We run patrol, entrance screening and disinfection for industrial sites and hospitals, and we build and repair our own field equipment. I'd like you to design a wheeled patrol inspection robot, about 40 a year. It drives the paved routes by itself, looks around with a camera, and stops at gates. There it checks faces and temperatures, reads codes with a hand scanner and shows people messages. It also sprays disinfectant to both sides as it goes, from 30 litres on board. It works outdoors in rain and in its own spray.

It has to last an 8-hour shift and be charged again in 5 hours. Our supply standard is 46.8 V lithium, with no more than 1.8 kW drawn. It should do at least 1.2 m/s, climb 8 degrees with a full tank, and stay put on 8 degrees in the wet with the power off. Running straight, it must pass a 900 x 2000 mm doorway. It must turn round in one sweep on a 5 m road. Keep it under 1.6 m long and 250 kg dry, with 80 mm clear underneath at every moment, bumps included. The camera belongs at least 1.2 m up, and must see all the way round and from 40 degrees down to 80 degrees up.

People will lean on it, so the highest sensor and the screening terminal must each take a 100 N push. Anyone next to it must be able to stop it, our operator must be able to do so from a distance, and it has to stop by itself for a person in its way. If it dies on a route, two people should be able to push it home. Our own mechanics should be able to change a battery, a fuse or a wheel with hand tools.

---

**What the slope and the road ask**

I take the brief's limits first: 250 kg dry plus 30 litres is 280 kg. On 8 degrees that pulls back with 280 x 9.81 x sin 8° = 382 N. Rolling at 3 per cent adds 82 N. On a 420 mm tyre the axle must give 464 N x 0.21 m = 97 N m.

Four fixed wheels steered by skidding would be the simplest chassis. On a 775 mm wheelbase and 664 mm track, with friction of 0.7, turning on the spot takes 280 x 9.81 x 0.7 x 0.3875 = 745 N m of yaw. That is 1,120 N at each side's tyres, or about 470 N m at the wheels. It is nearly five times the climbing torque, and it would be needed at every gate. So the front wheels steer and the rear wheels drive.

Two wheel motors without reducers would each need 49 N m on the slope. One 3.8 N m motor behind a bought 45:1 gearbox with a differential gives 160 N m rated and 320 N m peak. It also needs only one controller, and one brake for both rear wheels. At 64 rpm the robot does 1.4 m/s.

The front wheels are steered by a 0.64 N m servo through 100:1. At 86 per cent efficiency that is 55 N m at the upright shaft. Twisting two standing tyres with half of 280 kg on them, friction of 0.7 and a mean contact radius of 40 mm takes 1,373 x 0.7 x 0.04 = 38 N m. At full lock the inner wheel turns 2.5 times as fast as the shaft and the outer one 0.65 times, so there it takes 19.2 x 3.15 = 60 N m, which draws on the servo's 100 N m peak. The linkage turns the outer wheel 25 degrees and the inner one about 40. Pure rolling would want about 34 inside, so the inner tyre scrubs at full lock.

**Keeping four wheels down**

With an open differential, a rear wheel in the air means no drive and no brake, so I spring all four. In front, each side has two equal wishbones of 18 x 2 mm tube on 16 mm pins. The pins are clamped between two 5 mm bulkheads. A milled aluminium carrier holds the kingpin. The stub axle is 17 mm at its inner bearing, 36 mm from the wheel's middle. Three times a 700 N wheel load gives 76 N m there, or 157 MPa in S355. A side slide is worse: 700 x (0.7 x 0.21 + 0.036) = 128 N m, or 266 MPa against a yield of 345.

At the rear, the gearbox and two axle tubes form one swing arm. Its pivot height matters. Drive thrust F acts at the ground and tries to extend the springs. With the pivot 155 mm up, its moment is 0.155F. Load transfer presses the other way. For a centre of gravity near 0.6 m, which is an estimate, that is F x 0.6/0.775 x 0.192 = 0.149F, so the two nearly cancel. With the pivot at 300 mm, the peak thrust of 1,524 N would leave 230 N m lifting the tail. The weight on the arm resists with only about 174 N m, so the arm would hit its rebound stop.

The rear damper's lever shortens in bump, so its spring has 7.5 mm wire against 6 mm in front. It still reaches only 1.7 times the static load at the bump stop. Whether that is enough for the paved routes must be tested with a full tank; if it bottoms there, it needs a stiffer spring.

Each half shaft carries its wheel outside one 6205 bearing. The weakest section is the 21 mm neck beside it. Peak torque of 160 N m gives 88 MPa of shear. A 2.1 kN wheel shock at 36.5 mm gives 84 MPa of bending. Together they come to about 174 MPa, or 208 with a side slide in place of the shock, against a yield of 305 in normalised C45. The bending that reverses at each turn is only 28 MPa.

**A steel body that must breathe, talk and look**

At 40 a year I want no tooling for the shell. The frame is sawn 30 x 30 x 2 mm tube, welded, with a 3 mm laser-cut deck. The body is 1.5 mm steel, laser-cut, bent and welded along its seams. Moulded covers would need large tools, and they would still need something behind them to carry the rack and screens. Only the bumper, scanner cradle and two roof pods have shapes that sheet can't make, and those are sintered in PA12. The pods also hold the mobile aerials, which a steel cab would shield. Each of the two radars looks through an unpainted PA12 plate. The rear one hangs under the tail on a 3 mm steel bracket, which uses two bolt holes that both end members have.

The shell stands on a foam gasket, squeezed from 3 to 2 mm by sleeves that stand proud of the deck. Two filtered fans in the rear hatch blow in, and air leaves through foam round the steering motor. The bay is therefore under slight pressure, to keep spray out. The tank stands in a drained stainless pan, and its hose joints lie outside the shell.

The camera head doesn't rest on the sheet roof. Four pillars pass its load to a 6 mm plate on posts that stand on the deck. Both head axes use worm motors, which hold without a brake, and 20:60 spur gears. Tilt gives 2.8 N m. The two housings, about 2.3 kg hung some 20 mm ahead of the axis, need 0.45 N m. Leads run through hollow shafts and a slip ring, so pan is endless. The head's boxes and cheeks are milled from aluminium, because the cheeks hold the tilt bearings and the joints need flat faces for their seals.

The six rack posts are centred 13 mm in from the skirt's upper side edges, so a push on a mast goes into the walls more than into flat sheet. Pushed with 100 N at the laser scanner, the 16 mm mast rod is worst at its foot's mouth: 100 N x 563 mm gives 140 MPa in C45, and 149 at the scanner's top edge, against a yield of 340. The terminal's 3 mm bracket sees 74 MPa for a push at the terminal's middle and 142 at its top edge, against 355.

**Wires, stops and the order of work**

Battery, motors, drivers, dampers, wheels, cameras, screens, pump and lances are bought. Power runs mostly down the right of the deck and signals mostly down the left and the nose, through pierced grommets. The motor's leads hang in loops behind the swing pivot and stay inboard of the left damper until they are past its spring.

A safety relay takes three stop buttons, the radio stop, both radars' protective fields, the brake lever's switch and the charging relay. It cuts the drives, head and pump, while the computer stays on. A latching lever at the tail frees the brake for pushing.

The frame is welded first, then steering, front corners and rear axle go on. Bumper, rear radar, deck, tank, battery and inner frame follow. The fitted shell is lowered over them and held by eight screws from below, and the camera head, masts and wheels come last. Later, the battery slides out to the left after four screws, and the fuse box is just inside the right-hand door. A rear damper hangs on two shoulder screws and comes out once its wheel is off. A front one also needs its carrier taken off.

**The brief, line by line**

- 30 litres: met, but only just, as the tank holds about 30.3 litres to the brim. About one litre stays below the dip tube. At the pump's full 5 l/min a tank lasts six minutes, so spraying must be in bursts.
- Spray to both sides: two hand-set lances; reach to be tested.
- 8 hours: to be tested. The 46.8 V, 80 Ah pack allows 468 W on average, and I estimate about 320 W.
- Charge in 5 hours: 80 Ah at 25 A is 3.2 hours plus the taper; to be tested.
- 1.8 kW: to be tested. The drivers' limits are set to hold the total to 38 A at 46.8 V, which is 1.78 kW, and to 32 A on a full battery, which is 1.75 kW at 54.6 V.
- 1.2 m/s: met, 1.4 m/s.
- Climbing 8 degrees: met, 97 N m against 160; the rear wheels need friction of about 0.28.
- Holding 8 degrees in the wet: missed, for want of margin. Only the rear wheels are braked. Nose down with an empty tank they need friction of about 0.35, and I expect them to let go near 9 degrees. The inertial unit keeps the robot off steeper ground. One degree is too little in hand for this weight near people, so the front wheels must get spring-closed brakes as well: with all four held, friction of tan 8° = 0.14 is enough. They too need a hand release, or nobody can push the robot home, and they must open before it steers: locked tyres 67 mm outside their kingpins would take 1,373 x 0.7 x 0.067 = 64 N m, against 55 rated, and about 101 at full lock, against a peak of 100. Whether they fit into the 33 mm between carrier and hub flange is still to be checked.
- Doorway: met, 769 mm wide and 1,710 mm to the flag's tip.
- Turning: met, about 4 m: 2 x (0.775/sin 25° + 0.12) = 3.9 m over the outer tyre.
- Length: met, about 1,370 mm with the lances as set.
- Mass: 205 kg dry is an estimate, to be weighed.
- Underside: to be tested. With all springs at their stops there are about 89 mm at the swing pivots, so the tyres may squash by no more than 9 mm.
- Camera: height and travel met, with lenses 1,365 mm up, endless pan, 45 down to 90 up. The view is missed in places. Astern, the roof is in the way below about 33 degrees, and the masts hide two slivers. Ahead, the face terminal hides part of the day camera's view below about 30 degrees. To the front left, the hand scanner hides a patch below about 15 degrees. Two rear cameras fill in astern. The head must stand on longer pillars, by some 200 mm at a first estimate, their length to be worked out from the sight lines over roof, pods, rack, face terminal and hand scanner. The laser scanner must rise as much, or the head stands in its beam; its top is then 1,784 mm up, and a push puts 100 N x 763 mm or 190 MPa into the mast rod, which C45 still takes. The slivers behind masts and lances would stay: can the buyer accept those? The model that follows has neither the front brakes nor the higher head with its raised laser scanner, and both hold up its release.
- 100 N pushes: met in the mast rod and the bracket. The grip of the scanner's ball head, and the 1.5 mm sheet under rack and terminal, are to be tested.
- Rain and spray: to be tested, and so are driving the route and reading faces, temperatures and codes. Messages go on the 12-inch display, whose legibility in sunlight is still to be tried.
- Stopping: met by hand. With buttons only on the left side and rear hatch, someone on the right would have to reach round to the tail, so a third is on the console's right side. The two side buttons are 212 mm behind the nose's tip, so they can be reached from the front as well. Radio stop and radars are to be tested. The bumper has no contact edge and the front radar looks only ahead, so the second one watches the tail and opens the stop circuit too. It does so in forward drive as well, so someone close behind also halts the robot. Both fields must be proved before people walk near it, and reversing needs care.
- Pushing it home: about 80 N of rolling drag on the level, or 464 N up 8 degrees with a full tank, plus the gearbox's; to be tested. So is turning the front wheels by hand through the dead 100:1 gearbox: if that fails, the steering needs a release.
- Hand-tool service: met for battery, fuse box and wheels, which have four bolts each.

design.py (build123d, millimetres) builds the pieces and their assembly, and ends with product, the parts list, where each made piece names the folder of its shop programs. Its other words: bodies: what moves as one, the first standing still; joins: how the copies of a body hold; joints: a tree, each at 0 in the pose drawn; stops: copies that meet at the end of a range; loops: pins that close a linkage; couples: gears, screws, belts and cables; rolls: how it runs on the floor; springs: their two ends; cables: drawn only; order: each copy with the way it comes from, and how far; show: about six seconds of the product at work; along: threaded on before the wire is fixed; carries: the load of its use; yearly: how many are made in a year; spec: the ratings, loads, sizes and flows of such a product; drives: what moves each axis; tools: tool points with their payload; unit: two parts of one bought reducer or screw; tolerances: datums, sizes and fits that matter, by piece. Part 1 of 6:

FILE: design.py
"""Four-wheeled patrol robot with a pan-tilt camera, screening terminals and a sprayer. The nose points to -y, the robot's left to +x."""
import math
from collections import defaultdict, namedtuple
from contextlib import contextmanager

from build123d import *


# Wheels
TYRE_D, TYRE_W, RIM_D = 420, 105, 254
TRACK, FRONT_Y, REAR_Y, AXLE_Z = 664, -390, 385, TYRE_D / 2
KNOB_ROWS = 40
DISC_X, DISC_T = 345, 3  # the face on which a wheel sits
WHEEL_PCD, WHEEL_PILOT, HUB_FLANGE_D, HUB_FLANGE_T = 100, 50, 124, 15  # 4 x M10 wheel pattern

# Frame
TUBE, TUBE_WALL, TUBE_R = 30, 2, 3
DECK_Z, DECK_T = 507, 3  # the deck's underside
TOP_Z, LOW_Z = DECK_Z - TUBE / 2, 155  # middles of the upper and the lower tubes
UNDER_Z, SILL_Z, FLOOR_Z = TOP_Z - TUBE / 2, LOW_Z + TUBE / 2, DECK_Z + DECK_T
RAIL_X, END_Y, NOSE_X, SILL_X, UPRIGHT_LEAN = 260, 565, 125, 165, 10
HOOP_Y = (-85, 255)
CROSS_Y = (*HOOP_Y, REAR_Y)
DECK_BOLT_X, END_BOLT_X, SHELL_BOLT_Y = 170, 100, (-480, -170, 170, 480)
PLATE, BULKHEAD_Y, SHELF_Z, SHELF_T = 5, 115, 320, 6  # bulkheads stand this far before and behind the axle

# Front suspension and steering; y counts from the front axle
INNER_X, INNER_Z, OUTER_X, ARM_DROP = 72, (180, 310), 205, 32
ARM_L, ARM_SLOPE = math.hypot(OUTER_X - INNER_X, ARM_DROP), math.degrees(math.atan2(ARM_DROP, OUTER_X - INNER_X))
ARM_TUBE, ARM_WALL, SLEEVE_D, ARM_SPREAD, EYE_Y, EYE_L = 18, 2, 24, 95, 38, 23.6
SLEEVE_BORE, EYE_SEAT, BUSH_SEAT, BUSH_SEAT_L = 17, 14, 18, 17
DROP_FLATS, DROP_END_D, DROP_T, DROP_PLAY, DROP_HALF, PINCH_Y, PINCH_SLIT, PINCH_TAIL = 15, 19.6, 15, 0.1, 19, -17, 4, -26  # the drop arm is pinched on a square
SHAFT_SQUARE, SQUARE_BAND = DROP_FLATS - DROP_PLAY, 0.03  # the play comes off the shaft, whose flats are held within this band each way
ARM_SPLAY, ARM_TUBE_L = math.degrees(math.atan2(ARM_SPREAD - EYE_Y, ARM_L)), math.hypot(ARM_SPREAD - EYE_Y, ARM_L)
END_FLOAT, BUSH_FLANGE, SHIM_T = 0.2, 1, 0.5
PIN_L = 2 * BULKHEAD_Y - PLATE  # clamped between the bulkheads, it gives the wishbone its end float
SLEEVE_L = PIN_L - 2 * (END_FLOAT + BUSH_FLANGE)
KINGPIN_X, CARRIER_W, JAW_IN, JAW_OUT, KNUCKLE = 265, 50, 38, 60, 36
KNUCKLE_H = 2 * (JAW_IN - END_FLOAT - BUSH_FLANGE)
STEER_ARM, STEER_T, STEER_LOCK, DROP_SPREAD, BALL_LIFT, BALL_W = 95, 8, 30, 20, 13, 20
ACKERMANN = round(STEER_ARM * KINGPIN_X / (REAR_Y - FRONT_Y))  # the knuckle arms aim at the middle of the rear axle
STEER_ARM_Z, DROP_ARM_Z = 215, 222  # undersides
TIE_IN = Vector(DROP_SPREAD, STEER_ARM, DROP_ARM_Z + DROP_T + BALL_LIFT)
TIE_OUT = Vector(KINGPIN_X - ACKERMANN, STEER_ARM, STEER_ARM_Z - BALL_LIFT)  # under its arm, so that the tie rod slopes with the wishbones
ROD_END_L, TIE_ENGAGE, TIE_D, TIE_FLATS, TIE_FLATS_L = 42, 15, 14, 12, 16
TIE_L = round((TIE_OUT - TIE_IN).length - 2 * (ROD_END_L - TIE_ENGAGE))
COLUMN_BEARINGS, COLUMN_TOP, COLUMN_PCD = (253, 303), SHELF_Z + SHELF_T + 10, 86
HUB_BEARINGS, HUB_FACE, HUB_END = (31, 77), DISC_X - KINGPIN_X, 89  # from the kingpin

# Coil-over dampers
DAMPER_L, DAMPER_IN, DAMPER_OUT, DAMPER_EYE_W, DAMPER_GAP = 250, 25, 15, 19.4, 20
SPRING_BORE, SPRING_TOP = 36, 214
Coil = namedtuple("Coil", "fitted free turns wire")
COILS = {"Front spring": Coil(154, 176, 9, 6),
         "Rear spring": Coil(139, 157, 9, 7.5)}  # stiff, as its lever on the swing arm shortens in bump; short, so that its collar clears the axle tube
DAMPER_EYE_D = 23  # the spring collar's thread passes over it
LUG_DROP, FRONT_FOOT_X, REAR_DAMPER_X = 25, 170, 205
DAMPER_TOP_Z = UNDER_Z - LUG_DROP
FRONT_FOOT_Z = DAMPER_TOP_Z - math.sqrt(DAMPER_L**2 - (FRONT_FOOT_X - NOSE_X) ** 2)
REAR_FOOT_AHEAD = math.sqrt(DAMPER_L**2 - (DAMPER_TOP_Z - AXLE_Z) ** 2)

# Rear axle and swing arm
SWING_L, SWING_X, SWING_T, SWING_EYE_D, SWING_LUG_T, SWING_GAP = 192, 115, 8, 28, 6, 48
SWING_Z, SWING_LUG_REACH, SWING_BOSS_D, SWING_BOSS_L = LOW_Z, 28, 22, 46  # pivoted low, the arm stays level under drive torque
SPLINE_MODULE, SPLINE_TEETH, SPLINE_ANGLE, SPLINE_PLAY, SPLINE_D = 0.8, 29, 25, 0.03, 24.7
AXLE_TUBE_BORE, RUN_OUT = 46, (21, 13, 2)  # the hob's run-out: diameter, length and corner radius
SWING_Y, SWING_EYE_L = REAR_Y - SWING_L, SWING_GAP - 2 * (END_FLOAT + SHIM_T + BUSH_FLANGE)  # shims are chosen to suit the welded lugs
GEARBOX_X, AXLE_TUBE_D, AXLE_PCD, AXLE_BEARING_X, AXLE_END_X = 45, 62, 86, 281, 305
GEAR_STAGES = ((8, 54), (12, 80))  # pitch radii in the bought gearbox
MOTOR_AT, MOTOR_D, MOTOR_L, BRAKE_L = Vector(98, 60), 110, 130, 43  # behind and above the axle
RELEASE_Z, RELEASE_L, RELEASE_TURN = 8, 110, 12  # the brake's hand lever points to the tail

# Battery, tank and inner frame
BATTERY, BATTERY_Y, BATTERY_STRAP_Y = (290, 220, 250), 50, (-20, 120)
TANK, TANK_Y, TANK_STRAP_Y, NECK_AT, NECK_D, NECK_HOLE = (330, 360, 280), 300, (155, 345), (-70, 425), 56, 64  # 30 litres
STRAP_T, STRAP_R, STRAP_W, STRAP_FOOT, STRAP_PLAY = 2, 2, 25, 33, 0.5
TANK_STRAP_X, PAD, PAD_FITTED, BATTERY_LIP = TANK[0] / 2 + 20, (200, STRAP_W, 6), 4, 25
POST, POST_X, POST_Y, POST_FOOT_T, POST_BOLT_X, TRAY_BAR_Z = 25, 150, (-240, 60), 3, 180, 712.5
MOUNT_X, MOUNT_H, TRAY_T, CAMERA_PLATE_T = 110, 15, 3, 6
TRAY_Z = TRAY_BAR_Z + POST / 2 + MOUNT_H
SPLASH_Y, SPLASH_END_Y, SPLASH_X, SPLASH_LIP, SPLASH_H, DRAINS, DRAIN_HOLE = 92, 500, 207, 40, 283, [(-185, 300), (-185, 480)], 12  # the tank's pan
SERVICE_Z, SERVICE_T, SERVICE_END_Y, DUCT_Y = 830, 3, 188, 83.5  # a shelf at the door's sill; its cables go down behind the tray

# Shell
SKIN, SKIN_R = 1.5, 2
FOAM_T, FOAM_GAP, RUBBER_T, RUBBER_GAP = 3, 2, 1, 0.85  # gaskets, free and squeezed
SKIRT_FOOT, SKIRT_TOP, SHOULDER_Z = (285, 600), (195, 530), 815  # half sizes
SKIRT_Z, TANK_Z = FLOOR_Z + FOAM_GAP, FLOOR_Z + SKIN  # the shell stands on a gasket, and the tank in a pan
SKIRT_H = SHOULDER_Z - SKIN - SKIRT_Z
DECK, SIDE_FLANGE, END_FLANGE, DECK_SEAL, DOOR_SEAL = tuple(2 * v - 4 for v in SKIRT_FOOT), 38, 22, 12, 5
CAB_X, CAB_FRONT, CAB_SEAM, CAB_REAR, KNEE_Z, ROOF_Z, SCREEN_LEAN = SKIRT_TOP[0], -SKIRT_TOP[1], -240, 210, 905, 1130, 27.5
BROW_Y = CAB_FRONT + (ROOF_Z - KNEE_Z) * math.tan(math.radians(SCREEN_LEAN))
SCREEN = Plane((0, (CAB_FRONT + BROW_Y) / 2, (KNEE_Z + ROOF_Z) / 2), (1, 0, 0), Vector(0, -1, 0).rotate(Axis.X, -SCREEN_LEAN))
BEZEL, PICTURE, SCREEN_CASE, SCREEN_SCREWS = (300, 246, 7), (232, 178), (262, 212, 40), (282, 180)
TERMINAL, TERMINAL_X, TERMINAL_HEEL_Y, TERMINAL_LEAN, TERMINAL_RISE = (78, 142, 20), 63, -409, 39, 7
TERMINAL_BACK = Plane((0, 0, 0), (1, 0, 0), Vector(0, -1, 0).rotate(Axis.X, -TERMINAL_LEAN))
TERMINAL_SCREWS, TERMINAL_FOOT_SCREWS, BRACKET_T, TERMINAL_LEAD = [(-26, 50), (26, 50)], [(x, y) for x in (-24, 24) for y in (32, 88)], 3, 118
STOP_AT, ISOLATOR_AT, AERIAL_AT, SCANNER_PORT = (-440, 990), (-408, 1038), (-376, 1052), (-200, 1060)  # y and z on the left side; the right side has a stop button at the same place
CRADLE_Y, CRADLE_Z, CRADLE_SCREW_Z, SCANNER_X, SCANNER_Z = -325, 1015, (1035, 1070), 218, 1095
CRADLE_DEPTH, CRADLE_FOOT, CRADLE_POCKET = 45, (55, 14), [(0, 33, 43), (40, 35, 45), (45, 41, 51)]  # the pocket widens to a flared mouth: height, width, length
POD_AT, POD_FOOT, POD_H, POD_SCREW_Y = (164, 150), (56, 112), 88, (-38, 38)
HATCH, HATCH_Z, HATCH_OPENING, HATCH_SCREWS = (350, 206), 1013, (300, 156), (326, 182)
DOOR, DOOR_AT, DOOR_RIM, LATCH_Y, LATCH_Z = (446, 306), ((CAB_SEAM + CAB_REAR) / 2, 975), 10, 160, 1097  # y and z on the right side
DOOR_OPENING = tuple(v - 2 * DOOR_RIM for v in DOOR)
RIB_Y, RIB_DEPTH, RIB_T, RIB_TOP, HOOK_L, LATCH_D, LATCH_DEPTH = (-198, 0, 198), 15, 3, 1106, 7, 16, 18
FAN_X, GUARD_T, HATCH_SPACER, GRILLE_S, GRILLE_H = 95, 2, 8, 92, 18  # two 80 mm fans in the hatch blow filtered air in
FAN_S = 80  # side of the square frame
FAN_T = 25  # depth of the frame
FAN_P = 71.5  # pitch of the four screw holes
FAN_HOLE = 4.3  # screw hole
FAN_FL = 4  # thickness of each of the two flanges
FAN_BORE = 76.4  # air duct's inner diameter
FAN_HUB = 35  # rotor hub's diameter
FAN_BLADES = 7  # blades
FAN_ARMS = 4  # struts that hold the motor
FAN_ARM = 3  # depth of the struts
FAN_WIRE = 1.4  # lead's outer diameter
AIR_OUTLET, FILTER_T = 104, 10  # round the steering motor
REAR_SONAR_X, REAR_SONAR_UP, SONAR_D, SONAR_HOLE = 170, 80, 19, 19.3

# Bumper
BUMPER_BACK, BUMPER_X, BUMPER_WALL, WING_TIP_X, WING_TAIL_Y = -END_Y - TUBE / 2, 100, 4, 283, -480
NOSE_ROWS = [(150, -540, 60, 34, 3), (185, -574, 68, 40, 7), (240, -612, 80, 48, 10), (300, -637, 92, 56, 11), (360, -649, 99, 60, 11), (420, -652, 99, 60, 9),
             (470, -644, 99, 60, 4), (DECK_Z, -620, 99, 60, 2)]  # z, front, half width, half width between the ribs, depth between them
GROOVE_DEPTH, NOSE_GROOVES = 1.2, [((-52, -700, 497), (52, -600, 500)), *(((x, -700, 455), (x + 3, -600, 500)) for x in (-52, 49))]
WING_ROWS = [(335, -622), (365, -636), (420, -640), (470, -636), (DECK_Z, -616)]  # z, front
BUMPER_BOLT_X, WING_BOLT_Y, CHIN_BOLT = (40, 160), -530, (20, 195)
RADAR, RADAR_Z, RADAR_SEAT_Y, BADGE_SCREWS = (92, 106, 32), 385, -614, (72, 88)
BADGE_T, BADGE_RIM = 2.4, (3, 1.5)  # the radome is two half waves thick at 77 GHz; width and height of its rim
LAMP, LAMP_AT, LAMP_SEAT_Y = (86, 40, 13), (196, 438), -592
SONAR_AT, SONAR_SEAT_Y = (20, 275), -622

# Camera head; its pieces count from the pan axis and the tilt axis
PAN_Y, PLINTH, PLINTH_TOP, LID_T, PILLAR_XY = -148, 166, 1255, 5, 70
BASE_D, BASE_H, BASE_PCD, PAN_BEARINGS = 124, 28, 104, (1241, 1272)
TILT_Z, HEAD_FLOOR_Z, HEAD_BOX, HEAD_X, CHEEK_T, BOX_WALL, BOX_R, BOX_INNER_R = 1370, 1292, 120, 45, 13, 5, 8, 12
HEAD_MID = HEAD_FLOOR_Z + HEAD_BOX / 2 - TILT_Z
HOUSING, HOUSING_X, HOUSING_Y, CAP_T, LENS_DROP, WINDOW_D, PLUG_AT = (88, 92), 110, (-89, 49), 6, 5, 42, (-21, 11)
CAMERA_SCREWS, WIPER_AT, WIPER_DRIVE_L = [(-14, 29), (14, 29)], (-29, 29), 34
BODY_X, TUBE_Y = HEAD_X - RUBBER_GAP, (HOUSING_Y[0] + RUBBER_GAP, HOUSING_Y[1] - RUBBER_GAP)  # the bodies end at their gaskets
COVER, COVER_T, COVER_SIDE_SCREWS, COVER_END_SCREWS = (114, 104), 2, (2 * HEAD_X + CHEEK_T, 72), (42, 96)
HEAD_OPENING, OPENING_R, CHEEK_DOWELS, JUNCTION, JUNCTION_AT = (60, 80), 8, [(47, 57), (-47, -57)], (40, 14, 18), (14, -35)
SHAFT_D, SHAFT_BORE, SHAFT_FLAT, SPINDLE_PCD, TILT_PCD, TILT_BEARING_X, TILT_SHAFT_X = 25, 13, 12, 56, 38, 47, 81
MODULE, PINION_TEETH, WHEEL_TEETH, BACKLASH, GEAR_W, GEAR_L, GEAR_SCREW_Z = 1, 20, 60, 0.05, 8, 18, 12.5
GEAR_CENTRES = MODULE * (PINION_TEETH + WHEEL_TEETH) / 2
PAN_PINION, TILT_PINION = Vector(24, 32), Vector(0, -GEAR_CENTRES).rotate(Axis.Z, -30)
PAN_GEAR_Z, PAN_PLATE_Z, TILT_GEAR_X, TILT_PLATE_X, MOTOR_PLATE_T = PAN_BEARINGS[0] - GEAR_L, 1212, -23, -15, 3
PAN_POSTS = [(BASE_PCD / 2, 0), (-BASE_PCD / 2, 0), (0, -BASE_PCD / 2)]
TILT_POSTS = [(-45, -28), (-45, -62), (45, -62)]
PAN_MOTOR_SCREWS, TILT_MOTOR_SCREWS = [(x, y) for x in (-35, 13) for y in (-15, 15)], [(x, y) for x in (-25, 8) for y in (-9, 9)]  # the makers' patterns
SLIP_RING_SCREWS, DRIVE_SLOT, CABLE_HOLE_X = [(-12, 0), (12, 0)], 4, 25
TILT_RANGE, STOP_R, STOP_PIN, STOP_GROOVE = (-45, 90), 24, (5, 26), (6, 5)  # a dowel in the wheel runs in a groove of the cheek
TILT_STOPS = (TILT_RANGE[0] - 3, TILT_RANGE[1] + 3)
HOME_R, HOME_TIP, HOME_L = 23.5, 9.5, 25  # a Hall switch in each motor plate finds a magnet in the wheel
MAGNET_AT = Vector(HOME_R, 0).rotate(Axis.Z, -TILT_RANGE[0])  # the tilt's home is its lower end, so that it is always sought downward
CHEEK_BORE, CHEEK_SEAT, FLAT_W, WINDOW_T = 34, 37, 8, 3

# Rack, masts and sprayer
RACK_Z, RACK_T, RACK_X, RACK_Y = 895, 10, 182, (242, 360, 515)
RACK_TOP = RACK_Z + RACK_T
MAST_D, MAST_TOP_D, MAST_WALL, MAST_FOOT_H, MAST_SOCKET, MAST_CLAMP_Z, MAST_CLAMP_H, MAST_TOP_Z, MAST_CAP_H = 16, 26, 1.5, 80, 45, 1130, 82, 1462, 8
MAST_CLAMP_R, MAST_FLOOR = 19, MAST_FOOT_H - MAST_SOCKET - 8  # the mast stands on the head of the foot's screw
LANCE_AT, LANCE_L, LANCE_POST, LANCE_PIVOT = (45, 487), 300, 20, 38
LANCE_SET = {1: (50, 7), -1: (160, 25)}  # bearing from +x and elevation, set by hand

# Units whose end flanges are screwed down to clinch nuts: middle, then length, width and height
Unit = namedtuple("Unit", "at size")
DECK_UNITS = {
    "Traction controller": Unit((0, 0), (190, 130, 60)), "Steering driver": Unit((0, -190), (130, 100, 40)),
    "Converter 24 V": Unit((-195, -330), (70, 130, 40)), "Converter 12 V": Unit((195, -330), (70, 130, 40)),
    "Charge relay": Unit((-190, -160), (70, 90, 55)), "Loudspeaker": Unit((195, -470), (80, 100, 45))}
TRAY_UNITS = {"Computer": Unit((0, -150), (220, 160, 70)), "Router": Unit((-80, 0), (80, 100, 30)), "Inertial unit": Unit((0, -290), (50, 70, 25))}
SERVICE_UNITS = {"Fuse box": Unit((-75, 140), (120, 90, 45)), "Safety relay": Unit((30, 140), (76, 90, 70))}
UNIT_FLANGE = 14

# Units that are changed from outside have a foot, which is screwed to clinch nuts or studs
PUMP, VALVE = Unit((-122, 285), (100, 130, 78)), Unit((20, 310), (74, 50, 70))
CONTACTOR, BEACON = Unit((-206, 190), (74, 50, 100)), Unit((198, 197), (90, 60, 135))
FOOT_T, FOOT_HOLES = 4, {PUMP: (86, 44), VALVE: (62, 34), CONTACTOR: (62, 30), BEACON: (74, 30)}

# Board and cable ways
BOARD, BOARD_AT, BOARD_HOLES, BOARD_LIFT = (130, 90, 1.6), (45, -8), [(x, y) for x in (-60, 0, 60) for y in (-40, 40)], 10
BOARD_PLUGS = {"24 V": (-47, 37), "pump": (-31, 37), "valve": (-15, 37), "beacon": (15, 37), "lamps": (33, 37), "level": (58, 20), "CAN": (58, -20),
               "pan": (-30, -38), "tilt": (26, -38)}
DECK_PORTS = {"power": (-200, -20), "charge": (-130, 0), "motor": (130, 0), "signal": (200, -20), "nose": (0, -525)}  # grommets
SHOULDER_PORTS = {"hose": (-50, 262), "leads": (90, 255)}
PORT_LEADS = {  # place and diameter of each cable in a grommet
    "power": [(-5, -5, 8), (-5, 5, 8), (5, 5, 8), (6, -6, 4)], "motor": [(-5, 0, 10), (6, 4, 4), (6, -4, 5)], "signal": [(-5, -4, 8), (5, -4, 4), (0, 7, 4)],
    "nose": [(0, 8, 4), (0, -6, 5), (6, -6, 3), (-6, -6, 3), (7, 2, 4), (-7, 2, 4), (0, 1, 4)], "hose": [(0, 0, 11)],
    "leads": [(-6, 0, 4), (6, 0, 5), (0, 6, 4), (0, -6, 5)], "charge": [(0, 0, 8), (7, -5, 5), (-5, -7, 4)]}
TERMINAL_PORT, GROMMET_HOLE, GLAND_HOLE = (TERMINAL_X, -290), 30, 12.2

# Standard fasteners
PITCH = {3: 0.5, 4: 0.7, 5: 0.8, 6: 1, 8: 1.25, 10: 1.5, 12: 1.75, 14: 2}
CLEAR = {3: 3.4, 4: 4.5, 5: 5.5, 6: 6.6, 8: 9, 10: 11}
FLATS = {3: 5.5, 4: 7, 5: 8, 6: 10, 8: 13, 10: 16, 12: 18, 14: 21}
CLINCH = {4: (5.4, 7.9, 2), 5: (6.4, 8.7, 2), 6: (8.7, 11, 4)}  # hole, body, height
BEARINGS = {6203: (17, 40, 12), 6205: (25, 52, 15), 6004: (20, 42, 12), 6805: (25, 37, 7)}
HUB_NUT, COLUMN_NUT, BUTTON_HOLE = 14, 12, 22.3
RIVET_NUT, SLEEVE_HOLE = (9, 10.5, 15), 10.2  # countersunk M6: body, head, length
EDGE_BREAK = 0.3  # on the free edges of plates that are too large to tumble; it isn't drawn
GRIP = 0.01  # a bearing's bore is this much tight on each side (N7)

X, Y, Z = Vector(1, 0, 0), Vector(0, 1, 0), Vector(0, 0, 1)
SIDES = (1, -1)
BASE = (Align.CENTER, Align.CENTER, Align.MIN)


def grid(w, h, at=(0, 0)):
    return [(at[0] + i * w / 2, at[1] + j * h / 2) for i in SIDES for j in SIDES]


def ring(d, count, start=0):
    return [(d / 2 * math.cos(a), d / 2 * math.sin(a)) for a in (math.radians(start + 360 * k / count) for k in range(count))]


def feet(unit, at=None):
    return grid(unit.size[0] - 20, unit.size[1] - UNIT_FLANGE, at or unit.at)


def ears(unit, at=None):
    return grid(*FOOT_HOLES[unit], at or unit.at)


# Drilled holes. A tapped one is threaded to its depth; if it is blind, the drill goes three pitches further.
Hole = namedtuple("Hole", "at way d depth tap blind sink ream left", defaults=(False, False, 0, False, False))


def through(at, way, d, depth, sink=0, ream=False):
    return Hole(Vector(at), way, d, depth, sink=sink, ream=ream)


def tapped(at, way, d, depth, blind=True, left=False):
    return Hole(Vector(at), way, d, depth, True, blind, left=left)


def dowelled(at, way, d, depth):
    return Hole(Vector(at), way, d, depth, blind=True, ream=True)


def sunk(at, way, d, depth):
    return through(at, way, CLEAR[d], depth, sink=2.24 * d)


def sleeved(points, way, size=TUBE):
    """M6 bolt holes across a tube; the near wall lets in a sleeve, so that the bolt can't crush it."""
    return [through(Vector(p) - way * size / 2, way, d, depth) for p in points for d, depth in ((CLEAR[6], size), (SLEEVE_HOLE, TUBE_WALL))]


def riveted(points):
    """Seats of flush rivet nuts in a tube's upper wall."""
    return [through(p + Z * TUBE / 2, -Z, RIVET_NUT[0], TUBE_WALL, sink=RIVET_NUT[1]) for p in points]


def rim_screws(w, h, at=(0, 0)):
    """Four screws in the thick corners of a housing."""
    return grid(w - BOX_INNER_R, h - BOX_INNER_R, at)


def housing_holes(side):
    wall = -side * HOUSING[0] / 2
    return [*(tapped((x, y, z), way, 3, 8) for x, z in rim_screws(*HOUSING) for y, way in zip(TUBE_Y, (Y, -Y))),
            through((wall, 0, 0), side * X, 30.2, BOX_WALL), *(through((wall, y, z), side * X, CLEAR[4], BOX_WALL) for y, z in ring(TILT_PCD, 3)),
            tapped((-wall, *PLUG_AT), -side * X, 5, BOX_WALL, False)]


CAP_HOLES = [sunk((x, y, CAP_T), -Z, 3, CAP_T) for x, y in rim_screws(*HOUSING)]
FRONT_HOLES = CAP_HOLES + [sunk((x, y, CAP_T), -Z, 3, CAP_T) for x, y in CAMERA_SCREWS]
HOLES = {
    **{name: sleeved([Y * y for y in SHELL_BOLT_Y], -Z) + sleeved([Y * WING_BOLT_Y], -s * X) for s, name in zip(SIDES, ("Left rail", "Right rail"))},
    "End member": riveted([X * s * END_BOLT_X for s in SIDES]) + sleeved([X * s * x for s in SIDES for x in BUMPER_BOLT_X], -Y),
    "Cross member": riveted([X * s * DECK_BOLT_X for s in SIDES]),
    "Sill": [*sleeved([Y * y for y in BATTERY_STRAP_Y], -Z), through((TUBE / 2, SWING_Y, 0), -X, SWING_BOSS_D + 0.2, TUBE)],
    "vent": [through((0, 0, -TUBE / 2), Z, 5, TUBE_WALL)],
    "Upright": [through((0, TUBE / 2, 40), -Y, 5, TUBE_WALL)],
    "Frame post": [through((0, POST / 2, 40), -Y, 5, TUBE_WALL)],
    "Frame bar": sleeved([X * s * MOUNT_X for s in SIDES], -Z, POST),
    "Steering shelf": [tapped((x, y, SHELF_T), -Z, 6, SHELF_T, False) for x, y in ring(COLUMN_PCD, 4)],
    "Camera plate": [tapped((x, y, CAMERA_PLATE_T), -Z, 6, CAMERA_PLATE_T, False) for x, y in grid(2 * PILLAR_XY, 2 * PILLAR_XY)],
    "Knuckle": [through((0, 0, KNUCKLE_H / 2), -Z, BUSH_SEAT, KNUCKLE_H, sink=BUSH_SEAT + 1, ream=True)],
    "Wishbone pin": [tapped((0, 0, s * PIN_L / 2), -s * Z, 10, 20) for s in SIDES],
    "Drop arm": [*(through((s * DROP_SPREAD, STEER_ARM, DROP_T), -Z, 8.2, DROP_T) for s in SIDES),
                 through((DROP_HALF, PINCH_Y, DROP_T / 2), -X, CLEAR[8], DROP_HALF + 1),
                 tapped((-DROP_HALF, PINCH_Y, DROP_T / 2), X, 8, DROP_HALF - PINCH_SLIT / 2, False)],
    "Front bulkhead": [tapped((s * CHIN_BOLT[0], CHIN_BOLT[1], PLATE), -Z, 6, PLATE, False) for s in SIDES],
    "Carrier": [*(through((OUTER_X - KINGPIN_X, z - ARM_DROP - AXLE_Z, CARRIER_W / 2), -Z, 12, CARRIER_W, sink=13, ream=True) for z in INNER_Z),
                through((FRONT_FOOT_X - KINGPIN_X, FRONT_FOOT_Z - AXLE_Z, CARRIER_W / 2), -Z, 10, CARRIER_W, sink=11, ream=True),
                through((0, JAW_OUT, 0), -Y, 16, 2 * JAW_OUT, sink=17, ream=True)],
    "hub": [tapped((x, y, 0), -Z, 10, HUB_FLANGE_T, False) for x, y in ring(WHEEL_PCD, 4, 45)],
    "Tie rod": [tapped((0, 0, s * TIE_L / 2), -s * Z, 8, 20, left=s < 0) for s in SIDES],
    "Column housing": [*(through((x, y, COLUMN_TOP), -Z, CLEAR[6], 10) for x, y in ring(COLUMN_PCD, 4)), *(tapped((s * 8, -25, COLUMN_BEARINGS[0]), Z, 3, 7)
            for s in SIDES)],
    "Spring collar": [tapped((25, 0, -6), -X, 4, 9.5, False)],
    "Pan base": [tapped((x, y, 0), Z, 5, 10) for x, y in ring(BASE_PCD, 4)],
    "Pan spindle": [sunk((x, y, -6), Z, 4, 6) for x, y in ring(SPINDLE_PCD, 4, 45)],
    "Plinth lid": [sunk((x, y, LID_T), -Z, 6, LID_T) for x, y in grid(2 * PILLAR_XY, 2 * PILLAR_XY)],
    "Gear wheel": [tapped((19, 0, GEAR_SCREW_Z), -X, 4, 7.5, False), through(MAGNET_AT, Z, 4.1, GEAR_W),
                   through((-STOP_R, 0, 0), Z, STOP_PIN[0], GEAR_W, ream=True)],
    "pinion": [tapped((8.5, 0, -3.5), -X, 3, 7, False)],
    "Tilt hub": [*(tapped((x, y, 10), -Z, 4, 10, False) for x, y in ring(TILT_PCD, 3)), tapped((-24, 0, 5), X, 4, 12.5, False)],
    "Tilt shaft": [through((0, -SHAFT_D / 2, -CABLE_HOLE_X), Y, 10, SHAFT_D / 2)],
    "Head body": [*(tapped((s * BODY_X, y, z), -s * X, 3, 9) for s in SIDES for y, z in rim_screws(HEAD_BOX, HEAD_BOX)),
                  *(dowelled((s * BODY_X, s * y, z), -s * X, 3, 5) for s in SIDES for y, z in CHEEK_DOWELS),
                  *(tapped((x, s * HEAD_BOX / 2, z), -s * Y, 3, BOX_WALL + 3, False) for s in SIDES for x, z in grid(*COVER_END_SCREWS)),
                  through((0, 0, -HEAD_BOX / 2), Z, 20, BOX_WALL, ream=True),
                  *(tapped((x, y, -HEAD_BOX / 2), Z, 4, BOX_WALL, False) for x, y in ring(SPINDLE_PCD, 4, 45))],
    "Head cheek": [*(sunk((x, y, CHEEK_T), -Z, 3, CHEEK_T) for x, y in rim_screws(HEAD_BOX, HEAD_BOX, (0, HEAD_MID))),
                   *(tapped((x, y, 0), Z, 4, 9) for x in (-45, 45) for y in (-28, -62)),
                   *(dowelled((x, y + HEAD_MID, 0), Z, 3, 5) for x, y in CHEEK_DOWELS),
                   *(tapped((x, y, CHEEK_T / 2), -X * x / abs(x), 3, 7) for x, y in grid(HEAD_BOX, COVER_SIDE_SCREWS[1], (0, HEAD_MID)))],
    "Left housing": housing_holes(1), "Right housing": housing_holes(-1),
    "Housing back": CAP_HOLES, "Thermal camera front": FRONT_HOLES, "Day camera front": [*FRONT_HOLES, tapped((*WIPER_AT, CAP_T), -Z, 6, CAP_T, False)],
    "Rack post": [tapped((0, 0, 0), Z, 8, 18), tapped((0, 0, RACK_Z - SHOULDER_Z), -Z, 8, 18)],
    "Mast foot": [tapped((15, 0, MAST_FOOT_H - 20), -X, 6, 9, False)],
    "Mast clamp": [tapped((MAST_CLAMP_R, 0, 20), -X, 6, 13, False), tapped((MAST_CLAMP_R, 0, MAST_CLAMP_H - 15), -X, 6, 8, False)],
    "Mast cap": [tapped((0, 0, MAST_CAP_H), -Z, 6, 14)],
    "Lance post": [tapped((0, 0, 0), Z, 8, 18), tapped((0, -LANCE_POST / 2, LANCE_PIVOT), Y, 6, LANCE_POST, False)],
}


def rod(at, way, d, length, mode=Mode.ADD):
    """Adds or takes away a cylinder that starts at a point."""
    add(Solid.make_cylinder(d / 2, length, Plane(at, z_dir=way)), mode=mode)


def block(low, high, mode=Mode.ADD):
    add(Solid.make_box(*(Vector(high) - Vector(low)), Plane(low)), mode=mode)


def drill(holes):
    for h in holes:
        rod(h.at - h.way * 0.01, h.way, h.d, h.depth + (0.01 if h.blind else 0.02), Mode.SUBTRACT)
        if h.blind:
            r, deep = (h.d - (PITCH[h.d] if h.tap else 0.2)) / 2, h.depth + 3 * PITCH[h.d]
            add(Plane(h.at, z_dir=h.way) * Solid.revolve(half_section([(0, 0), (r, 0), (r, deep), (0, deep + 0.6 * r)]), 360, Axis.Z), mode=Mode.SUBTRACT)
        if h.sink:
            add(Solid.make_cone(h.sink / 2, 0, h.sink / 2, Plane(h.at, z_dir=h.way)), mode=Mode.SUBTRACT)


def outline(points, plane=Plane.XY):
    """A face through corners (u, v) or (u, v, radius)."""
    face = Face(Wire.make_polygon([p[:2] for p in points]))
    for u, v, r in (p for p in points if len(p) == 3):
        face = face.fillet_2d(r, [min(face.vertices(), key=lambda c: math.hypot(c.X - u, c.Y - v))])
    return plane * (face if face.normal_at().Z > 0 else -face)


def half_section(points):
    """The half section of a round piece through corners (r, z) or (r, z, chamfer)."""
    rim = []
    for k, p in enumerate(points):
        here, neighbours = Vector(p[:2]), (points[k - 1], points[(k + 1) % len(points)])
        rim += [here + (Vector(n[:2]) - here).normalized() * p[2] for n in neighbours] if len(p) == 3 else [here]
    return Plane.XZ * Face(Wire.make_polygon(rim))


def strip(points, t, r, plane):
    """The section of a bent sheet whose reference face runs through the points; the metal lies on its left, with inside radius r."""
    line = [Vector(p) for p in points]
    left = [(b - a).normalized().rotate(Axis.Z, 90) for a, b in zip(line, line[1:])]
    near, far = [points[0]], [tuple(line[0] + left[0] * t)[:2]]
    for p, a, b in zip(line[1:], left, left[1:]):
        inward, q = a.cross(b).Z > 0, p + (a + b) * t / (1 + a.dot(b))
        near.append((p.X, p.Y, r + t * inward))
        far.append((q.X, q.Y, r + t * (not inward)))
    return outline([*near, points[-1], tuple(line[-1] + left[-1] * t)[:2], *far[::-1]], plane)


def cut_holes(points, d):
    with Locations(*points):
        Circle(d / 2, mode=Mode.SUBTRACT)


def corners(w, h, r):
    return [(x * w / 2, y * h / 2, r) for x, y in ((-1, -1), (1, -1), (1, 1), (-1, 1))]


def box_section(w, h, wall, r, inner_r, plane):
    return plane * Face(outline(corners(w, h, r)).outer_wire(), [outline(corners(w - 2 * wall, h - 2 * wall, inner_r)).outer_wire()])


Key = namedtuple("Key", "middle length shaft width deep")  # DIN 6885


def keyway(key):
    """A sunk keyway on the +x side of a shaft along z."""
    with BuildSketch(Plane((key.shaft / 2 - key.deep, 0, key.middle), Z, X)) as slot:
        SlotOverall(key.length, key.width)
    extrude(slot.sketch, key.deep + 1, mode=Mode.SUBTRACT)


def teeth(count, module=MODULE, pressure=20, thin=BACKLASH, depths=(1.25, 1)):
    """The outline of an involute spur gear or spline, with a tooth on +x; depths are those under and over the pitch circle, in modules."""
    pitch, angle = module * count / 2, math.radians(pressure)
    base, root, tip = pitch * math.cos(angle), pitch - depths[0] * module, pitch + depths[1] * module
    half = lambda r: (math.pi * module / 2 - thin) / (2 * pitch) + math.tan(angle) - angle - math.tan(a := math.acos(min(base / r, 1))) + a
    spot = lambda r, turn: Vector(r * math.cos(turn), r * math.sin(turn))
    radii, edges = (max(base, root), pitch, tip), []
    for k in range(count):
        mid, after = 2 * math.pi * k / count, 2 * math.pi * (k + 1) / count
        rise, fall = [spot(r, mid - half(r)) for r in radii], [spot(r, mid + half(r)) for r in radii[::-1]]
        floor = [spot(root, mid + half(radii[0])), spot(root, (mid + after) / 2), spot(root, after - half(radii[0]))]
        edges += [Edge.make_three_point_arc(*arc) for arc in (rise, (rise[-1], spot(tip, mid), fall[0]), fall, floor)]
        if base > root:
            edges += [Edge.make_line(fall[-1], floor[0]), Edge.make_line(floor[-1], spot(base, after - half(base)))]
    return Face(Wire(edges))


# ---------------------------------------------------------------- Frame
def frame_tube(axis, start, end, holes, size=TUBE):
    with BuildPart() as tube:
        extrude(box_section(size, size, TUBE_WALL, TUBE_R, TUBE_R - TUBE_WALL, Plane(axis * start, z_dir=axis)), end - start, dir=axis)
        drill(holes)
    return tube.part


def mitred_tube(axis, outward, half, holes):
    with BuildPart() as tube:
        add(frame_tube(axis, -half - TUBE, half + TUBE, holes))
        for s in SIDES:
            split(bisect_by=Plane(axis * s * half, z_dir=outward - axis * s))
    return tube.part


SILL_ENDS = (HOOP_Y[0] - TUBE / 2, HOOP_Y[1] + TUBE / 2 + 10)
NOSE_RAIL_L = END_Y + HOOP_Y[0] - TUBE
SPINE_L = SILL_ENDS[0] - (FRONT_Y - BULKHEAD_Y + PLATE / 2)
UPRIGHT_L = (UNDER_Z - SILL_Z) / math.cos(math.radians(UPRIGHT_LEAN))
POST_L = ROOF_Z - SKIN - CAMERA_PLATE_T - POST - FLOOR_Z - POST_FOOT_T
TOP_BAR_L = POST_Y[1] - POST_Y[0] + POST


def make_left_rail():
    return mitred_tube(Y, X, END_Y, HOLES["Left rail"])


def make_right_rail():
    return mitred_tube(Y, -X, END_Y, HOLES["Right rail"])


def make_end_member():
    return mitred_tube(X, Y, RAIL_X, HOLES["End member"])


def make_cross_member():
    return frame_tube(X, -RAIL_X + TUBE / 2, RAIL_X - TUBE / 2, HOLES["Cross member"])


def make_nose_rail():
    return frame_tube(Y, -NOSE_RAIL_L / 2 + 30, NOSE_RAIL_L / 2 + 30, HOLES["vent"])


def make_sill():
    return frame_tube(Y, *SILL_ENDS, HOLES["Sill"])


def make_sill_tie():
    return frame_tube(X, -SILL_X + TUBE / 2, SILL_X - TUBE / 2, HOLES["vent"])


def make_spine():
    return frame_tube(Y, -SPINE_L / 2, SPINE_L / 2, HOLES["vent"])


def make_upright():
    with BuildPart() as tube:
        add(frame_tube(Z, -TUBE, UPRIGHT_L + TUBE, HOLES["Upright"]))
        level = Z.rotate(Axis.Y, -UPRIGHT_LEAN)
        split(bisect_by=Plane((0, 0, 0), z_dir=level))
        split(bisect_by=Plane((0, 0, UPRIGHT_L), z_dir=-level))
    return tube.part


def bulkhead(front):
    """Carries the four wishbone pins; drawn at its height above the floor. The rear one's edges are broken by hand when the frame's welds are dressed."""
    half = [(60, LOW_Z - TUBE / 2 - 8, 10), (INNER_X + 20, INNER_Z[0] - 15, 15), (INNER_X + 20, INNER_Z[1] + 40, 30), (NOSE_X + 12, UNDER_Z - 40, 20),
            (NOSE_X + 12, UNDER_Z)]
    with BuildPart() as plate:
        with BuildSketch():
            add(outline(half + [(-p[0], *p[1:]) for p in half[::-1]]))
            add(outline([(-50, 365, 15), (50, 365, 15), (85, 445, 12), (-85, 445, 12)]), mode=Mode.SUBTRACT)
            with Locations((0, 262)):
                RectangleRounded(84, 92, 15, mode=Mode.SUBTRACT)
            cut_holes([(s * INNER_X, z) for s in SIDES for z in INNER_Z], 10.2)
            if not front:
                with Locations((0, LOW_Z - 10)):
                    Rectangle(TUBE + 0.2, TUBE + 20, mode=Mode.SUBTRACT)  # sits astride the spine
        extrude(amount=PLATE)
        drill(HOLES["Front bulkhead"] if front else [])
    return plate.part


def make_front_bulkhead():
    return bulkhead(True)


def make_rear_bulkhead():
    return bulkhead(False)


def make_steering_shelf():
    with BuildPart() as plate:
        with BuildSketch():
            Rectangle(110, 2 * BULKHEAD_Y - PLATE)
            Circle(31.1, mode=Mode.SUBTRACT)
            cut_holes([(s * DROP_SPREAD, STEER_ARM) for s in SIDES], 22)  # a socket reaches the tie rods' bolts
        extrude(amount=SHELF_T)
        drill(HOLES["Steering shelf"])
    return plate.part


def lug(reach, end_r, hole, t):
    """Stands across a frame tube; its origin is the hole."""
    with BuildPart() as plate:
        with BuildSketch():
            Circle(end_r)
            add(outline([(-end_r, 0), (-12, -reach), (12, -reach), (end_r, 0)]))
            Circle(hole / 2, mode=Mode.SUBTRACT)
        extrude(amount=t / 2, both=True)
    return plate.part


def make_damper_lug():
    return lug(LUG_DROP, 13, 10.2, PLATE)


def make_swing_lug():
    return lug(SWING_LUG_REACH, 18, 16.2, SWING_LUG_T)


def make_swing_boss():
    """Welded through the sill; with the lug it makes the fork of a swing arm's eye."""
    return spacer(16.2, SWING_BOSS_D, SWING_BOSS_L)


DECK_BOLTS = [(s * DECK_BOLT_X, y) for y in CROSS_Y for s in SIDES] + grid(2 * END_BOLT_X, 2 * END_Y)
POST_BOLTS = [(s * POST_BOLT_X, y) for s in SIDES for y in POST_Y]
TANK_BOLTS = [(s * TANK_STRAP_X, y) for y in TANK_STRAP_Y for s in SIDES]
SPLASH_BOLTS = [(x, y) for x, y in DECK_BOLTS if SPLASH_Y < y < SPLASH_END_Y]
SHELL_BOLTS = [(s * RAIL_X, y) for s in SIDES for y in SHELL_BOLT_Y]


def all_feet(units):
    return [p for unit in units.values() for p in feet(unit)]


def make_deck():
    with BuildPart() as plate:
        with BuildSketch():
            RectangleRounded(*DECK, 5)
            cut_holes(DECK_BOLTS, CLEAR[6])
            cut_holes(SHELL_BOLTS, SLEEVE_HOLE)
            cut_holes(POST_BOLTS + TANK_BOLTS, CLINCH[6][0])
            cut_holes(all_feet(DECK_UNITS), CLINCH[5][0])
            cut_holes(ears(CONTACTOR) + ears(BEACON), 4)  # flush clinch studs
            cut_holes(DECK_PORTS.values(), GROMMET_HOLE)
            cut_holes([(0, FRONT_Y)], AIR_OUTLET)
            cut_holes([Vector(DECK_UNITS["Loudspeaker"].at) + Vector(p) for p in [(0, 0), *ring(32, 6)]], 10)
            cut_holes(DRAINS, DRAIN_HOLE + 4)
        extrude(amount=DECK_T)
    return plate.part


def make_deck_gasket():
    outside = tuple(v - 6 for v in DECK)
    return gasket(outside, 4, tuple(v - 2 * DECK_SEAL for v in outside), 4, FOAM_T)


def make_air_filter():
    """Open-cell foam lets the air out and keeps wheel spray off; it fits round the steering motor and its plug."""
    with BuildPart() as mat:
        with BuildSketch():
            Circle(AIR_OUTLET / 2 + 18)
            add(outline([(-30, -30, 8), (30, -30, 8), (30, 30, 8), (12, 30), (12, 36), (-12, 36), (-12, 30), (-30, 30, 8)]), mode=Mode.SUBTRACT)
        extrude(amount=FILTER_T)
    return mat.part


BATTERY_TRAY_BOLTS = [(s * SILL_X, y - BATTERY_Y) for s in SIDES for y in BATTERY_STRAP_Y]


def make_battery_tray():
    """Its lips hold the pack fore and aft; unbolted, the pack slides out to the left."""
    half = BATTERY[1] / 2 + 1 + DECK_T
    with BuildPart() as tray:
        extrude(strip([(-half, BATTERY_LIP), (-half, 0), (half, 0), (half, BATTERY_LIP)], DECK_T, DECK_T, Plane.YZ), SILL_X + TUBE / 2, both=True)
        with BuildSketch():
            RectangleRounded(BATTERY[0] - 90, BATTERY[1] - 90, 20)
            with Locations(*BATTERY_TRAY_BOLTS):
                Circle(CLEAR[6] / 2)
        extrude(amount=DECK_T, mode=Mode.SUBTRACT)
    return tray.part


def make_strap_pad():
    with BuildPart() as pad:
        Box(*PAD, align=BASE)
    return pad.part


def strap(width, height, bolt_x, hole):
    half, toe = width / 2 + STRAP_PLAY, width / 2 + STRAP_FOOT
    with BuildPart() as band:
        extrude(strip([(-toe, 0), (-half, 0), (-half, height), (half, height), (half, 0), (toe, 0)], STRAP_T, STRAP_R, Plane.XZ), STRAP_W / 2, both=True)
        drill([through((s * bolt_x, 0, 0), Z, hole, STRAP_T) for s in SIDES])
    return band.part


def make_battery_strap():
    return strap(BATTERY[0], BATTERY[2] + PAD_FITTED, SILL_X, CLINCH[6][0])


def make_tank_strap():
    return strap(TANK[0], TANK[2] + PAD_FITTED, TANK_STRAP_X, CLEAR[6])


# ---------------------------------------------------------------- Front suspension and steering
def bushed_sleeve(outside, length, seat, seat_l, bore):
    r, h = seat / 2, length / 2
    inside = [(r, h, 0.5), (r, h - seat_l), (bore / 2, h - seat_l), (bore / 2, seat_l - h), (r, seat_l - h), (r, -h, 0.5)] if bore < seat else [(r, h, 0.5),
            (r, -h, 0.5)]
    with BuildPart() as sleeve:
        revolve(half_section([(outside / 2, -h, 0.5), (outside / 2, h, 0.5), *inside]), Axis.Z)
    return sleeve.part


def make_wishbone_sleeve():
    return bushed_sleeve(SLEEVE_D, SLEEVE_L, BUSH_SEAT, BUSH_SEAT_L, SLEEVE_BORE)


def make_wishbone_eye():
    return bushed_sleeve(SLEEVE_D, EYE_L, EYE_SEAT, 0, EYE_SEAT)


def make_swing_eye():
    return bushed_sleeve(SWING_EYE_D, SWING_EYE_L, BUSH_SEAT, 0, BUSH_SEAT)


def make_wishbone_pin():
    with BuildPart() as pin:
        revolve(half_section([(0, -PIN_L / 2), (7.98, -PIN_L / 2, 0.5), (7.98, PIN_L / 2, 0.5), (0, PIN_L / 2)]), Axis.Z)
        drill(HOLES["Wishbone pin"])
    return pin.part


COPE_SETBACK = 8


def make_wishbone_tube():
    """Coped at both ends to the sleeve and the eye; the origin lies on the sleeve's axis."""
    with BuildPart() as tube:
        with BuildSketch(Plane.YZ.offset(COPE_SETBACK)):
            Circle(ARM_TUBE / 2)
            Circle(ARM_TUBE / 2 - ARM_WALL, mode=Mode.SUBTRACT)
        extrude(amount=ARM_TUBE_L - 2 * COPE_SETBACK)
        pin = Z.rotate(Axis.Y, ARM_SPLAY)
        for x in (0, ARM_TUBE_L):
            rod(X * x - pin * 30, pin, SLEEVE_D, 60, Mode.SUBTRACT)
    return tube.part


def make_carrier():
    """C-shaped upright between the wishbones. The origin is where the kingpin (y) meets the axle; the ears take the damper."""
    pin_x, (low, high) = OUTER_X - KINGPIN_X, (z - ARM_DROP - AXLE_Z for z in INNER_Z)
    ear_x, ear_y, back, throat = FRONT_FOOT_X - KINGPIN_X, FRONT_FOOT_Z - AXLE_Z, pin_x - 15, pin_x + 15
    with BuildPart() as carrier:
        extrude(outline([(back, low - 15, 14), (throat - 3, low - 15, 12), (throat + 14, -JAW_OUT, 12), (20, -JAW_OUT, 5), (20, -JAW_IN, 2),
                         (throat, -JAW_IN, 9), (throat, JAW_IN, 9), (20, JAW_IN, 2), (20, JAW_OUT, 5),
                         (throat + 16, JAW_OUT, 12), (throat - 3, high + 15, 12), (back, high + 15, 14), (back, ear_y + 14, 9), (ear_x - 13, ear_y + 14, 12),
                         (ear_x - 13, ear_y - 14, 12), (back, ear_y - 14, 9)]), CARRIER_W / 2, both=True)
        block((ear_x - 20, -40, -DAMPER_GAP / 2), (back, 40, DAMPER_GAP / 2), Mode.SUBTRACT)
        drill(HOLES["Carrier"])
    return carrier.part


def make_knuckle():
    with BuildPart() as knuckle:
        Box(KNUCKLE, KNUCKLE, KNUCKLE_H)
        drill(HOLES["Knuckle"])
    return knuckle.part


def threaded_end(d, shoulder, tip):
    """Corners of a shaft's threaded end, from its relief groove to the axis."""
    way, root = math.copysign(1, tip - shoulder), d / 2 - 0.75 * PITCH[d]
    return [(root, shoulder), (root, shoulder + 3 * way), (d / 2, shoulder + 3 * way), (d / 2, tip, 1.4), (0, tip)]


STUB_THREAD = (HUB_END - 3, HUB_END + 22)


def make_stub_axle():
    with BuildPart() as axle:
        revolve(half_section([(0, KNUCKLE / 2), (13, KNUCKLE / 2), (13, HUB_BEARINGS[0] - 3), (11.5, HUB_BEARINGS[0] - 1), (11.5, HUB_BEARINGS[0]),
                              (8.5, HUB_BEARINGS[0]), (8.5, STUB_THREAD[0], 0.5), *threaded_end(HUB_NUT, *STUB_THREAD)]), Axis.Z)
    return axle.part


def make_steering_arm():
    """Cranked, so that it clears the carrier at the full lock of 40 degrees and stops on it at 42."""
    with BuildPart() as arm:
        with BuildSketch():
            add(outline([(-12, KNUCKLE / 2), (12, KNUCKLE / 2), (12, 62, 20), (-ACKERMANN + 4, STEER_ARM + 17, 12), (-ACKERMANN - 17, STEER_ARM - 1, 12),
                         (-12, 42, 15)]))
            cut_holes([(-ACKERMANN, STEER_ARM)], 8.2)
        extrude(amount=STEER_T)
    return arm.part


def drop_arm_blank():
    with BuildPart() as arm:
        side = [(DROP_HALF, PINCH_TAIL, 3), (DROP_HALF, 45, 40), (DROP_SPREAD + 13, STEER_ARM - 15, 20), (DROP_SPREAD + 13, STEER_ARM + 13, 12)]
        extrude(outline(side + [(-p[0], *p[1:]) for p in side[::-1]]), DROP_T)
    return arm.part


def make_drop_arm():
    """A screw across the slit draws its broached square tight on the shaft."""
    with BuildPart() as arm:
        add(drop_arm_blank())
        Box(DROP_FLATS, DROP_FLATS, DROP_T, align=BASE, mode=Mode.SUBTRACT)
        block((-PINCH_SLIT / 2, PINCH_TAIL, 0), (PINCH_SLIT / 2, 0, DROP_T), Mode.SUBTRACT)
        drill(HOLES["Drop arm"])
    return arm.part


def make_tie_rod():
    """With a left-hand and a right-hand thread, it is turned by its flats to set the toe."""
    with BuildPart() as bar:
        revolve(half_section([(0, -TIE_L / 2), (TIE_D / 2, -TIE_L / 2, 0.5), (TIE_D / 2, TIE_L / 2, 0.5), (0, TIE_L / 2)]), Axis.Z)
        with PolarLocations(TIE_FLATS / 2 + 1, 2):
            Box(2, TIE_D, TIE_FLATS_L, mode=Mode.SUBTRACT)
        drill(HOLES["Tie rod"])
    return bar.part


def spacer(bore, outside, length):
    with BuildPart() as sleeve:
        revolve(half_section([(bore / 2, 0, 0.3), (outside / 2, 0, 0.3), (outside / 2, length, 0.3), (bore / 2, length, 0.3)]), Axis.Z)
    return sleeve.part

def make_ball_spacer():
    return spacer(8.2, 11, BALL_LIFT - BALL_W / 2)


def make_hub_spacer():
    return spacer(17.2, 23, HUB_BEARINGS[1] - HUB_BEARINGS[0] - 12)


def make_column_spacer():
    return spacer(20.2, 26, COLUMN_BEARINGS[1] - COLUMN_BEARINGS[0] - 12)


HUB_OUTSIDE = [(27, -HUB_FLANGE_T), (HUB_FLANGE_D / 2, -HUB_FLANGE_T, 1), (HUB_FLANGE_D / 2, 0, 1), (WHEEL_PILOT / 2, 0),
               (WHEEL_PILOT / 2, HUB_END - HUB_FACE, 1)]  # z = 0 is the wheel's seat


def make_front_hub():
    (inner, outer), r = (z - HUB_FACE for z in HUB_BEARINGS), 20 - GRIP
    with BuildPart() as hub:
        revolve(half_section([(27, inner, 1), *HUB_OUTSIDE, (r, outer + 12, 0.5), (r, outer), (17.5, outer), (17.5, inner + 12), (r, inner + 12),
                              (r, inner, 0.5)]), Axis.Z)  # 6203 seats
        drill(HOLES["hub"])
    return hub.part


def make_column_housing():
    (low, high), r = COLUMN_BEARINGS, 21 - GRIP
    with BuildPart() as housing:
        revolve(half_section([(r, low, 0.5), (31, low, 1), (31, COLUMN_TOP - 10), (50, COLUMN_TOP - 10, 0.5), (50, COLUMN_TOP, 0.5), (r, COLUMN_TOP, 0.5),
                              (r, high), (18.5, high), (18.5, low + 12), (r, low + 12)]), Axis.Z)  # 6004 seats
        drill(HOLES["Column housing"])
    return housing.part


COLUMN_THREAD, COLUMN_KEY = (DROP_ARM_Z + 0.5, DROP_ARM_Z - 20), Key(COLUMN_TOP + 22.5, 45, 22, 6, 3.5)


def make_steering_shaft():
    collar, seat, top = COLUMN_BEARINGS[1] + 12, DROP_ARM_Z + DROP_T + 0.5, COLUMN_TOP + COLUMN_KEY.length + 4
    head, end = COLUMN_KEY.shaft / 2, DROP_END_D / 2
    with BuildPart() as shaft:
        revolve(half_section([(0, top), (head, top, 1), (head, collar + 7), (13, collar + 7, 0.5), (13, collar, 0.3), (10, collar), (10, seat + 1),
                              (end, seat), (end, COLUMN_THREAD[0], 0.5), *threaded_end(COLUMN_NUT, *COLUMN_THREAD)]), Axis.Z)
        with Locations((0, 0, COLUMN_THREAD[0])), PolarLocations(SHAFT_SQUARE / 2 + 2, 4):
            Box(4, 20, DROP_T, align=BASE, mode=Mode.SUBTRACT)
        keyway(COLUMN_KEY)
    return shaft.part


SPRING_THREAD = (33, 1.5)


def make_spring_collar():
    with BuildPart() as collar:
        revolve(half_section([(SPRING_THREAD[0] / 2, -12), (25, -12, 1), (25, 0, 0.5), (17.7, 0), (17.7, 3), (SPRING_THREAD[0] / 2, 3)]), Axis.Z)
        drill(HOLES["Spring collar"])
    return collar.part


def coil(name):
    with BuildPart() as spring:
        Cylinder(SPRING_BORE / 2 + COILS[name].wire, COILS[name].fitted, align=BASE)
        Cylinder(SPRING_BORE / 2, COILS[name].fitted, align=BASE, mode=Mode.SUBTRACT)
    return spring.part


def make_front_spring():
    return coil("Front spring")


def make_rear_spring():
    return coil("Rear spring")


# ---------------------------------------------------------------- Rear axle; z runs outward from the robot's middle
CIRCLIP_X = AXLE_BEARING_X + 15


def make_axle_tube():
    start, r, bore = GEARBOX_X - 4, AXLE_TUBE_D / 2, 26 - GRIP
    with BuildPart() as tube:
        revolve(half_section([(AXLE_TUBE_BORE / 2, start), (r, start, 0.5), (r, AXLE_END_X, 0.5), (bore, AXLE_END_X, 0.5), (bore, CIRCLIP_X + 2.15),
                              (27.5, CIRCLIP_X + 2.15), (27.5, CIRCLIP_X), (bore, CIRCLIP_X), (bore, AXLE_BEARING_X), (AXLE_TUBE_BORE / 2, AXLE_BEARING_X)]),
                Axis.Z)  # 6205 seat, DIN 472 groove
    return tube.part


def make_axle_flange():
    with BuildPart() as flange:
        with BuildSketch():
            Circle(55)
            Circle(AXLE_TUBE_D / 2 + 0.05, mode=Mode.SUBTRACT)
            cut_holes(ring(AXLE_PCD, 4, 45), CLEAR[8])
        extrude(amount=SWING_T)
    return flange.part


def make_trailing_plate():
    """Slopes down to its pivot; four holes let the flange's screws and their key pass."""
    eye, hub_r, eye_r = Vector(-SWING_L, SWING_Z - AXLE_Z), 56, 22
    spread = math.degrees(math.acos((hub_r - eye_r) / eye.length))
    flanks = [eye.normalized().rotate(Axis.Z, s * spread) for s in SIDES]
    with BuildPart() as plate:
        with BuildSketch():
            Circle(hub_r)
            with Locations(eye):
                Circle(eye_r)
            add(outline([tuple(p)[:2] for p in (flanks[0] * hub_r, eye + flanks[0] * eye_r, eye + flanks[1] * eye_r, flanks[1] * hub_r)]))
            cut_holes([(0, 0)], AXLE_TUBE_D + 0.1)
            cut_holes([eye], SWING_EYE_D + 0.1)
            cut_holes(ring(AXLE_PCD, 4, 45), 15)
        extrude(amount=SWING_T / 2, both=True)
    return plate.part


def make_axle_lug():
    """Level on top, where the damper leans over it."""
    with BuildPart() as plate:
        with BuildSketch():
            add(outline([(-15, 12), (-REAR_FOOT_AHEAD - 13, 12, 11), (-REAR_FOOT_AHEAD - 13, -12, 11), (-15, -25)]))
            cut_holes([(0, 0)], AXLE_TUBE_D + 0.06)
            cut_holes([(-REAR_FOOT_AHEAD, 0)], 10.2)
        extrude(amount=PLATE / 2, both=True)
    return plate.part


HALF_SHAFT_THREAD = tuple(KINGPIN_X + z for z in STUB_THREAD)
RUN_OUTS = (GEARBOX_X + 5 - RUN_OUT[1], CIRCLIP_X - 0.5)  # where each begins; the hob leaves its spline there
SPLINES = ((9, RUN_OUTS[0]), (RUN_OUTS[1] + RUN_OUT[1], HALF_SHAFT_THREAD[0]))


def spline(z, bore=False):
    """The involute spline of the gearbox's side gears, which the hubs share; the play comes off the shaft."""
    return Plane.XY.offset(z) * teeth(SPLINE_TEETH, SPLINE_MODULE, SPLINE_ANGLE, *((0, (1, 1.2)) if bore else (SPLINE_PLAY,)))


def half_shaft_blank():
    r, (neck, length, radius) = SPLINE_D / 2, RUN_OUT
    with BuildPart() as shaft:
        revolve(half_section([(0, SPLINES[0][0]), (r, SPLINES[0][0], 1), (r, GEARBOX_X + 5), (16, GEARBOX_X + 20), (16, AXLE_BEARING_X, 0.5),
                              (12.505, AXLE_BEARING_X), (12.505, RUN_OUTS[1] - 1), (r, RUN_OUTS[1]), (r, HALF_SHAFT_THREAD[0], 1),
                              *threaded_end(HUB_NUT, *HALF_SHAFT_THREAD)]), Axis.Z)
        for z in RUN_OUTS:
            revolve(outline([(neck / 2, z, radius), (15, z), (15, z + length), (neck / 2, z + length, radius)], Plane.XZ), Axis.Z, mode=Mode.SUBTRACT)
    return shaft.part


def make_half_shaft():
    with BuildPart() as shaft:
        add(half_shaft_blank())
        for low, high in SPLINES:
            with BuildPart(mode=Mode.SUBTRACT):
                rod((0, 0, low - 2), Z, SPLINE_D + 0.02, high - low + 4)
                extrude(spline(low - 2), high - low + 4, dir=Z, mode=Mode.SUBTRACT)
    return shaft.part
